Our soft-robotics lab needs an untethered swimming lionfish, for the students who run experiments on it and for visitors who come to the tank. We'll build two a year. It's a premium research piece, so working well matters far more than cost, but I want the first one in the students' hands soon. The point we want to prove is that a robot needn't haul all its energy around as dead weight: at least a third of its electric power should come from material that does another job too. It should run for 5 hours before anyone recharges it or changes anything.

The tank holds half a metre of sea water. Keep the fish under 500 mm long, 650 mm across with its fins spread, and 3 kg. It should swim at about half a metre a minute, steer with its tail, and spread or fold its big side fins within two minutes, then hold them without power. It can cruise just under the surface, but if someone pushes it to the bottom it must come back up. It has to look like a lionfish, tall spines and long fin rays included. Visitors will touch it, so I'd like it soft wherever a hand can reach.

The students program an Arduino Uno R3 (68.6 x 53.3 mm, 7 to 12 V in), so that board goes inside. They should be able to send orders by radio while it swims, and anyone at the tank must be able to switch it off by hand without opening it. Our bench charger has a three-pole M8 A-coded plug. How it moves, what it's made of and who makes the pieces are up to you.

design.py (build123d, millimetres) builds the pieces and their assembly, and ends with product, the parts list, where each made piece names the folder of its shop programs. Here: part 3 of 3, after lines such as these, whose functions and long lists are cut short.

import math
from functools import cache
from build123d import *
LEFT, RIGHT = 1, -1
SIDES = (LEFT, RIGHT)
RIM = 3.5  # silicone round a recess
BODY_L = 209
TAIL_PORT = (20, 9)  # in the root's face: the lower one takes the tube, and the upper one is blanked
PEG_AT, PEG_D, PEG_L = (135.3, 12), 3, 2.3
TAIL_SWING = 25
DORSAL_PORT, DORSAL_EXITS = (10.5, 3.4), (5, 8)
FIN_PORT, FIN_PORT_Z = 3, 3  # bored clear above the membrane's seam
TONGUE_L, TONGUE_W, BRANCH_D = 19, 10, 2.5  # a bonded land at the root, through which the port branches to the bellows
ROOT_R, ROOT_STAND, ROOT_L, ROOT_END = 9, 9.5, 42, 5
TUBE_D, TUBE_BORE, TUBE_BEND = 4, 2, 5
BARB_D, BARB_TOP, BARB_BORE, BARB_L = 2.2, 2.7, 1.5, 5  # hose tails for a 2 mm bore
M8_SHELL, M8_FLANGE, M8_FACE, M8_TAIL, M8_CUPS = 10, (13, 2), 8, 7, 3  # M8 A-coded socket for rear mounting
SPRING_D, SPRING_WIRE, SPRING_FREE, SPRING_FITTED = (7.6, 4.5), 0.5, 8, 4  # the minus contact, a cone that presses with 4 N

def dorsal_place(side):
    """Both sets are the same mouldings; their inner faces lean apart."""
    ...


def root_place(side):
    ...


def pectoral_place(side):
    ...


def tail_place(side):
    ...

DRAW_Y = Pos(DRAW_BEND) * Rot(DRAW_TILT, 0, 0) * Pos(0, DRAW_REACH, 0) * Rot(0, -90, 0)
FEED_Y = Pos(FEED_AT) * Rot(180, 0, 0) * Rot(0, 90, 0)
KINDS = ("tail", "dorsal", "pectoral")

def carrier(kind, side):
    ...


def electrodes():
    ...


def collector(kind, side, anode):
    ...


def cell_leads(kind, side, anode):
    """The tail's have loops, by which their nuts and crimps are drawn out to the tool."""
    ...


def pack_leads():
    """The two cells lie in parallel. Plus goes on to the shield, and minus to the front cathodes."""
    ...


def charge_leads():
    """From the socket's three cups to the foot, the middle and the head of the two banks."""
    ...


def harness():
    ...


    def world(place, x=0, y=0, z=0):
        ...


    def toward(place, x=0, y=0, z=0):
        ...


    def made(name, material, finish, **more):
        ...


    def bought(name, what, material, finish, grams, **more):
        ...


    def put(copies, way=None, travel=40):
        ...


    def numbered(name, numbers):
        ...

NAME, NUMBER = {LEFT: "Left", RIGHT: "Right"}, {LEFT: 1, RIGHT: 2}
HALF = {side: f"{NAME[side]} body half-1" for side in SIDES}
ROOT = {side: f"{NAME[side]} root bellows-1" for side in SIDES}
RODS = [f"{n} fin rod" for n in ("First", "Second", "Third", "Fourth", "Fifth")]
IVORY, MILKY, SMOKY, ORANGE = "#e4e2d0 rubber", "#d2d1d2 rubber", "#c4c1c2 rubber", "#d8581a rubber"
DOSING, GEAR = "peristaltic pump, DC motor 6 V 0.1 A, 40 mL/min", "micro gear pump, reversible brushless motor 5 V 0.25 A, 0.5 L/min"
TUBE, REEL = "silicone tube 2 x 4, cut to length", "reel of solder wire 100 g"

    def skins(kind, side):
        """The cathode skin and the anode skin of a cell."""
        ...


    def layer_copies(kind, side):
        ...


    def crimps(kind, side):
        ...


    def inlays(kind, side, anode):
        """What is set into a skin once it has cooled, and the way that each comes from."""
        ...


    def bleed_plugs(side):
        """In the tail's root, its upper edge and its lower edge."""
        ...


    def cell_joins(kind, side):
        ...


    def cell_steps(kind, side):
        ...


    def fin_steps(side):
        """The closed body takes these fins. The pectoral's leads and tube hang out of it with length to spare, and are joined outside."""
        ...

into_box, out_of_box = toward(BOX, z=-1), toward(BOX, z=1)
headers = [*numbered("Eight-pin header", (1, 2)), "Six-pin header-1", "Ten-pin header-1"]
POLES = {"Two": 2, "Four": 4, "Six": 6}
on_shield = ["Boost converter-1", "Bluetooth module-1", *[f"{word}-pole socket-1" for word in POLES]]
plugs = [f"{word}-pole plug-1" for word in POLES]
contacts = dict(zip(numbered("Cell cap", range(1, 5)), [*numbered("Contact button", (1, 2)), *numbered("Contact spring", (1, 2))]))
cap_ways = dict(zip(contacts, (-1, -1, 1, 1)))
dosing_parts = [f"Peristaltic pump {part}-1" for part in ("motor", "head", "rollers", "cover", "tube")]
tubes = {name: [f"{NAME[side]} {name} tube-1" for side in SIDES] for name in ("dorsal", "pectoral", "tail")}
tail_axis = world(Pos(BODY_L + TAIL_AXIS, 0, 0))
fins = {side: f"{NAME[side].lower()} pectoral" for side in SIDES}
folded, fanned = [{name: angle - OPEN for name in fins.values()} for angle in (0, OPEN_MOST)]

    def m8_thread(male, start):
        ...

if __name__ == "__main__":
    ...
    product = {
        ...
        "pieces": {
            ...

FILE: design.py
            **bought("Peristaltic pump rollers", DOSING, "acetal", "dark grey plastic", 2),
            **bought("Peristaltic pump cover", DOSING, "PC", "clear", 8),
            **bought("Peristaltic pump tube", DOSING, "silicone", "blue rubber", 1.4, tube=TUBE_D),
            **bought("Gear pump motor", GEAR, "aluminium", "black paint", 48),
            **bought("Gear pump head", GEAR, "stainless steel 316", "stainless steel", 72),
            **bought("Y fitting", "barbed Y fitting for 2 mm bore", "PP", "#3d9be0 plastic", 0.1),
            **{copy[:-2]: {"bought": TUBE, "material": "silicone", "finish": MILKY, "tube": TUBE_D} for pair in tubes.values() for copy in pair},
            **made("Electronics box", "ABS", "black plastic"),
            **made("Box lid", "ABS", "black plastic"),
            **made("Lid gasket", "silicone", MILKY),
            **made("Wire seal", "silicone", MILKY),
            "Insert": {"bought": "INSERT M2.5x4"},
            "Screw": {"bought": "ISO4762 M2.5x6", "finish": "stainless steel"},
            **bought("Arduino Uno", "Arduino Uno R3 board, 7 to 12 V", "FR4", "#14608f plastic", 25),
            **made("Pump shield", "FR4", "green"),
            **{f"{word}-pin header": {"bought": f"Arduino shield pin strip, {count} pins", "material": "PBT-GF30", "finish": "black plastic", "grams": 0.06 * count} for word, count in (("Six", 6), ("Eight", 8), ("Ten", 10))},
            **bought("Boost converter", "step-up converter module 5 V to 12 V 0.3 A", "FR4", "green plastic", 0.6),
            **bought("Bluetooth module", "Bluetooth LE serial module 5 V", "FR4", "blue plastic", 2),
            **{f"{word}-pole {part}": {"bought": f"JST PH {part}, {poles} poles, 2 A", "material": "PA6", "finish": "white plastic", "grams": 0.1 * poles} for word, poles in POLES.items() for part in ("socket", "plug")},
            **bought("Pump controller", "brushless pump driver board 5 V 1 A, with speed and direction inputs", "FR4", "green plastic", 8),
            **bought("Wire nut", "sealant-filled twist-on wire connector, 2.5 mm2", "PP", "yellow plastic", 1.5),
            **bought("Crimp", "tinned copper parallel splice, 0.5 mm2", "copper", "tin", 0.07),
            **bought("Sealed splice", "adhesive-lined heat-shrink splice, 0.5 mm2", "copper", "white plastic", 0.3),
            **made("Socket cover", "silicone", IVORY),
            **made("Key cover", "silicone", ORANGE),
            **bought("Blocking diode", "Schottky diode 1 A 20 V, MELF 2.5 x 5", "PBT-GF30", "black plastic", 0.1),
            **bought("Charging socket", "M8 A-coded socket, 3 poles, 4 A, IP68, for rear mounting", "stainless steel 316", "stainless steel", 5.7, threads=m8_thread(False, M8_FACE)),
            **bought("Socket cap", "M8 screw cap with sealing ring, stainless steel, IP68", "stainless steel 316", "stainless steel", 4, threads=m8_thread(True, 0)),
            **bought("Magnet key", "neodymium rod magnet N42 8 x 40, epoxy-coated", "steel", "white plastic", 15),
            **made("Battery sleeve", "silicone", ORANGE),
            **bought("Lithium cell", "CR123A primary lithium cell 3 V 1400 mAh, with PTC protection", "steel", "stainless steel", 17),
            **made("Cell cap", "resin", "clear"),
            **bought("Contact button", "silver contact rivet 6 x 1.5, shank 3 x 3, 25 A", "copper", "silver", 0.6),
            **bought("Contact spring", f"conical battery contact spring on a solder eyelet, nickel-plated, free length {SPRING_FREE}, 1 N/mm", "spring steel", "nickel", 0.3, flexible=True),
            **made("Pelvic strap", "silicone", ORANGE),
            **bought("Ballast line", "nylon fishing line 0.6", "nylon cord", "light grey plastic", 0.1, flexible=True),
            **bought("Ballast reel", REEL, "PS", "#d9d27a plastic", 14),
            **bought("Ballast wire", REEL, "tin", "tin", 100),
        },
        "bodies": {
            "body": [HALF[RIGHT]],
            **{carrier("tail", side): [skins("tail", side)[1], f"Tail mesh-{NUMBER[side]}", *layer_copies("tail", side)] + [*numbered("Pleated tail half", (1, 2)), *bleed_plugs(LEFT), *bleed_plugs(RIGHT), "Centre layer-1", "Tail blade-1"] * (side == LEFT) for side in SIDES},
            **{carrier("pectoral", side): [*skins("pectoral", side), *layer_copies("pectoral", side), *inlays("pectoral", side, False), *inlays("pectoral", side, True), *crimps("pectoral", side), *[f"{rod} cover-{NUMBER[side]}" for rod in RODS]] for side in SIDES},
        },
        # Every "glue" is silicone adhesive, on primer where it meets another material; only the reed switch is set in epoxy, and the contacts are potted in it with their diodes, joints and leads
        # The same adhesive pots each crimp with its collector, so that no live metal touches the water
        # It also bonds each rod cover's mouth to the end of the fin's ridge, or a pull on the ball could strip the cover and bare the tip
        # Each film's edge snaps under its ledge, and its back is plasma-treated, primed and laminated to the cured skin. Each border is bonded into
        "joins": [
            [HALF[LEFT], HALF[RIGHT], "glue"],  # to reach a pump, the left half is slit off along its bonds, and bonded again
            ["Pleated tail half-1", "Pleated tail half-2", "glue"],
            *[join for kind in KINDS for side in SIDES for join in cell_joins(kind, side)],
            *[[HALF[side], copy, "glue"] for side in SIDES for copy in (skins("tail", side)[0], *skins("dorsal", side), f"Pelvic fin-{NUMBER[side]}", ROOT[side], "Battery sleeve-1", tubes["pectoral"][side == RIGHT])],
            *[[HALF[side], "Charging socket-1", "glue"] for side in SIDES],
            [HALF[RIGHT], skins("dorsal", LEFT)[1], "glue"],
            [HALF[RIGHT], "Magnet key-1", "press"],
            ["Magnet key-1", "Key cover-1", "glue"],
            ["Socket cap-1", "Socket cover-1", "glue"],
            *[[f"{rod}-{n}", f"{rod} cover-{n}", "press"] for rod in RODS for n in (1, 2)],
            *[[f"Contact button-{n}", f"Blocking diode-{n}", "solder"] for n in (1, 2)],
            ["Flank float-1", "Reed switch-1", "glue"],
            *[[ROOT[side], copy, "glue"] for side in SIDES for copy in (*skins("pectoral", side), tubes["pectoral"][side == RIGHT])],
            *[[skins("tail", side)[0], tubes["tail"][side == RIGHT], "glue"] for side in SIDES],
            *[[skins("tail", side)[0], copy, "snap"] for side in SIDES for copy in bleed_plugs(side)],
            *[[skins("dorsal", side)[0], tubes["dorsal"][side == RIGHT], "glue"] for side in SIDES],
            *[[end, tube, "press"] for name, end in (("dorsal", "Y fitting-1"), ("pectoral", "Y fitting-2"), ("tail", "Gear pump head-1")) for tube in tubes[name]],
            *[["Peristaltic pump tube-1", fitting, "press"] for fitting in numbered("Y fitting", (1, 2))],
            *[["Electronics box-1", copy, "press"] for copy in numbered("Insert", range(1, 8))],  # knurled, and set in hot
            *[["Pump shield-1", copy, "solder"] for copy in headers + on_shield],
            *[["Arduino Uno-1", copy, "press"] for copy in headers],
            *[[copy, copy.replace("plug", "socket"), "press"] for copy in plugs],
            *[["Battery sleeve-1", copy, "press"] for copy in contacts],
            *[[copy, contact, "glue"] for copy, contact in contacts.items()],
            *[["Pelvic strap-1", f"Pelvic fin-{NUMBER[side]}", "glue"] for side in SIDES],
            ["Ballast line-1", "Pelvic strap-1", "tie"],
            ["Ballast line-1", "Ballast reel-1", "tie"],
        ],
        # The tail is one bonded piece that curves along its pleats
        "joints": [
            *[{"name": name, "type": "hinge", "on": "body", "moves": carrier("tail", side), "at": tail_axis, "axis": [0, 0, 1], "range": [-TAIL_SWING, TAIL_SWING], "flexes": skins("tail", side)[0]} for side, name in ((LEFT, "tail"), (RIGHT, "tail's right half"))],
            *[{"name": fins[side], "type": "hinge", "on": "body", "moves": carrier("pectoral", side), "at": world(root_place(side), z=ROOT_STAND), "axis": toward(root_place(side), y=-1), "range": [folded[fins[side]], fanned[fins[side]]], "flexes": ROOT[side]} for side in SIDES],
        ],
        "loops": [{"between": [carrier("tail", side) for side in SIDES], "at": world(Pos(BODY_L, 0, 0), PEG_AT[0], -PEG_AT[1], 1), "axis": [1, 0, 0]}],
        # Tail: the gear pump's 0.2 bar (0.4 at most) on 7.3 mL a radian; 15 degrees a second take 115 mL/min and what the pleats swallow, and about 0.07 N m.
        # Pectorals: the peristaltic pump's 0.1 bar on 10.5 mL a radian. From folded to fanned each side takes 24 mL from its dorsal set: 87 s at 33 mL/min.
        #   The Y shares one pressure between the fins, as a differential shares torque: the stopped rollers hold their sum, and their own rubber centres them.
        # The pumps are the motors; "by" names the chambers that they fill and what those push on
        "drives": [
            {"joint": "tail", "by": [HALF[LEFT], "Pleated tail half-1"], "rated": 0.15, "peak": 0.3, "speed": 15},
            *[{"joint": fins[side], "by": [ROOT[side], skins("pectoral", side)[0]], "rated": 0.1, "peak": 0.15, "speed": 0.8, **({"with": fins[LEFT]} if side == RIGHT else {})} for side in SIDES],
        ],
        "balances": True,  # wire is taken off the ballast reel until the fish hovers with its spines' tips at the surface
        "stands": False,

        # Supply: tail cells in parallel (1 V), dorsal and pectoral cells in parallel (1 V) and the lithium pack (3 V, each cell behind its diode), all in series: 5 V, 0.41 A.
        #   Collectors are crimped to the leads, which meet in four wire nuts; plus and minus reach the shield's supply plug, its self-resetting 0.75 A fuse and its polarity guard.
        #   Both banks are charged at the capped M8 socket under the belly: black to yellow is the rear one, and yellow to red the front one.
        # Main switch and stop: the magnet key, pushed into the back, closes a reed switch and a transistor that feed both rails. With the key out, all is off.
        # Cut-off: a tap from the head of each bank and one from the rail reach A0 to A2. The Uno reports them at each link, and switches off when a bank is down to 0.8 V or the pack to 2 V.
        #   A supervisor switches off by itself after a second under 4.1 V, before any source is reversed, and a diode bypasses the pack. It stays off until the key has been out for half a minute.
        # 12 V rail, 50 mA: boost converter to the Uno, whose own 5 V feeds the Bluetooth module. Sea water cuts the link, so orders are given with the back held above the surface.
        #   Each is a timed run of three minutes at most, after which the Uno stops the pumps; if it hangs, its watchdog does. A lost link neither stops nor resets it.
        #   A new link starts the boot loader only while the Uno allows it: just after the key goes in, or on command.
        # 5 V rail:
        #   Peristaltic pump, 0.1 A: low-side switch and reversing relay, red and black leads.
        #   Gear pump, 0.25 A: high-side switch, four leads to its controller, and three phases on to the motor.
        # Fins' end switch: two black leads to the supply plug and D4. After every start the fins fold until it closes, and each stroke is timed from there.
        # There are no brakes or encoders.
        "cables": [*[collector(*electrode) for electrode in electrodes()], *[lead for electrode in electrodes() for lead in cell_leads(*electrode)], *pack_leads(), *charge_leads(), *harness()],
        # The tail's catholyte is run in at its lower edge ports until it leaves the upper ones without bubbles. The other liquids are injected through the
        "order": [
            *[group for kind in KINDS for side in SIDES for group in cell_steps(kind, side)],
            {"group": "tail", "steps": [put("@left tail"), put(["Centre layer-1"], [-1, 0, 0]), put("Tail blade-1", [-1, 0, 0]), put("@right tail", [-1, 0, 0]), put([bleed_plugs(side)[0] for side in SIDES], [0, -1, 0])]},
            {"group": "shield", "steps": [put("Pump shield-1"), put(headers, into_box), put(on_shield, out_of_box)]},
            {"group": "box", "steps": [put("Electronics box-1"), *[put(copies, out_of_box, 60) for copies in (numbered("Insert", range(1, 8)), "Arduino Uno-1", numbered("Screw", range(1, 4)), "@shield", plugs, "Wire seal-1", "Lid gasket-1", "Box lid-1", numbered("Screw", range(4, 8)))]]},
            {"group": "peristaltic pump", "steps": [put(dosing_parts), put("Y fitting-1", toward(DRAW_Y, y=1)), {"put": ["Y fitting-2"], "path": [toward(FEED_Y, y=BARB_L + 0.2), [0, -40, 0]]}]},
            *[{"group": f"contact {n}", "steps": [put(f"Contact button-{n}"), put(f"Blocking diode-{n}", [0, -1, 0])]} for n in (1, 2)],
            *[{"group": copy.lower(), "steps": [put(copy), put(f"@contact {contact[-1]}" if "button" in contact else contact, [0, -cap_ways[copy], 0])]} for copy, contact in contacts.items()],
            # The sleeve is pinched as the last cap goes in, to let the air out
            {"group": "battery", "steps": [put("Battery sleeve-1"), put(numbered("Lithium cell", (1, 2)), [0, 1, 0], 60), *[put(f"@{copy.lower()}", [0, way, 0]) for copy, way in cap_ways.items()]]},
            {"group": "left float", "steps": [put("Flank float-1"), put("Reed switch-1", [1, 0, 0])]},
            {"group": "covered cap", "steps": [put("Socket cap-1"), put("Socket cover-1", [0, 0, -1])]},
            {"group": "covered key", "steps": [put("Magnet key-1"), put("Key cover-1", [0, 0, 1])]},
            put(HALF[RIGHT]),
            *[put(copies, [1, 0, 0], 60) for copies in ("Flank float-2", "@box", "@peristaltic pump", ["Gear pump motor-1", "Gear pump head-1"], "Pump controller-1", "Charging socket-1")],
            put("@tail", [0, 1, 0]),
            *[put(f"@{NAME[side].lower()} dorsal", toward(dorsal_place(side), y=1)) for side in (RIGHT, LEFT)],
            *[{"put": tubes[name], "in_place": "threaded"} for name in ("dorsal", "tail")],  # joined and leak-tested in the open body
            *[put(numbered("Wire nut", pair), [1, 0, 0], 60) for pair in ((2, 4), (1, 3))],  # twisted on outside, then laid in
            put("@left float", [1, 0, 0], 60),
            put(HALF[LEFT], [1, 0, 0], 60),
            put("@battery", [0, 0, -1]),
            put(numbered("Sealed splice", (1, 2)), [0, 0, -1]),
            *[step for side in SIDES for step in fin_steps(side)],
            {"put": tubes["pectoral"], "in_place": "threaded"},  # on their Y since the body was open; now drawn out, cut and bonded into the roots
            # The hull is now whole. It is held under water at 40 C, which swells its air, and must give no bubbles
            *[put([bleed_plugs(side)[k] for side in SIDES], [0, 0, way]) for k, way in ((2, -1), (1, 1))],
            put("@covered cap", [0, 0, -1]),
            put("Pelvic strap-1", [0, 0, -1]),
            put(["Ballast reel-1", "Ballast wire-1"], [1, 0, 0], 60),
            {"put": ["Ballast line-1"], "in_place": "tied"},
            put("@covered key", [0, 0, 1]),
        ],
        "show": [
            {"move": fanned, "seconds": 1},
            {"move": {**folded, "tail": 10}, "seconds": 1.5},
            *[{"move": {"tail": way * TAIL_SWING}, "seconds": 1} for way in (-1, 1, -1)],
            {"move": {"tail": 0, **{name: 0 for name in fins.values()}}, "seconds": 1},
        ],
        "spec": {
            "grams": 2160 + 114,
            "volts": 5,
            "watts": 2.05,
            "flows": [
                {"of": "zinc iodide solution", "bar": 0.2, "in": world(tail_place(LEFT), RIM + 2.5, 0, TAIL_PORT[1]), "out": world(tail_place(RIGHT), RIM + 2.5, 0, TAIL_PORT[1]), "bore": 1},
                *[{"of": "zinc iodide solution", "bar": 0.1, "in": world(dorsal_place(side), DORSAL_PORT[0], RIM - 1, DORSAL_PORT[1]), "out": world(pectoral_place(side), TONGUE_L, 0, side * FIN_PORT_Z), "bore": 1} for side in SIDES],
            ],
        },
    }
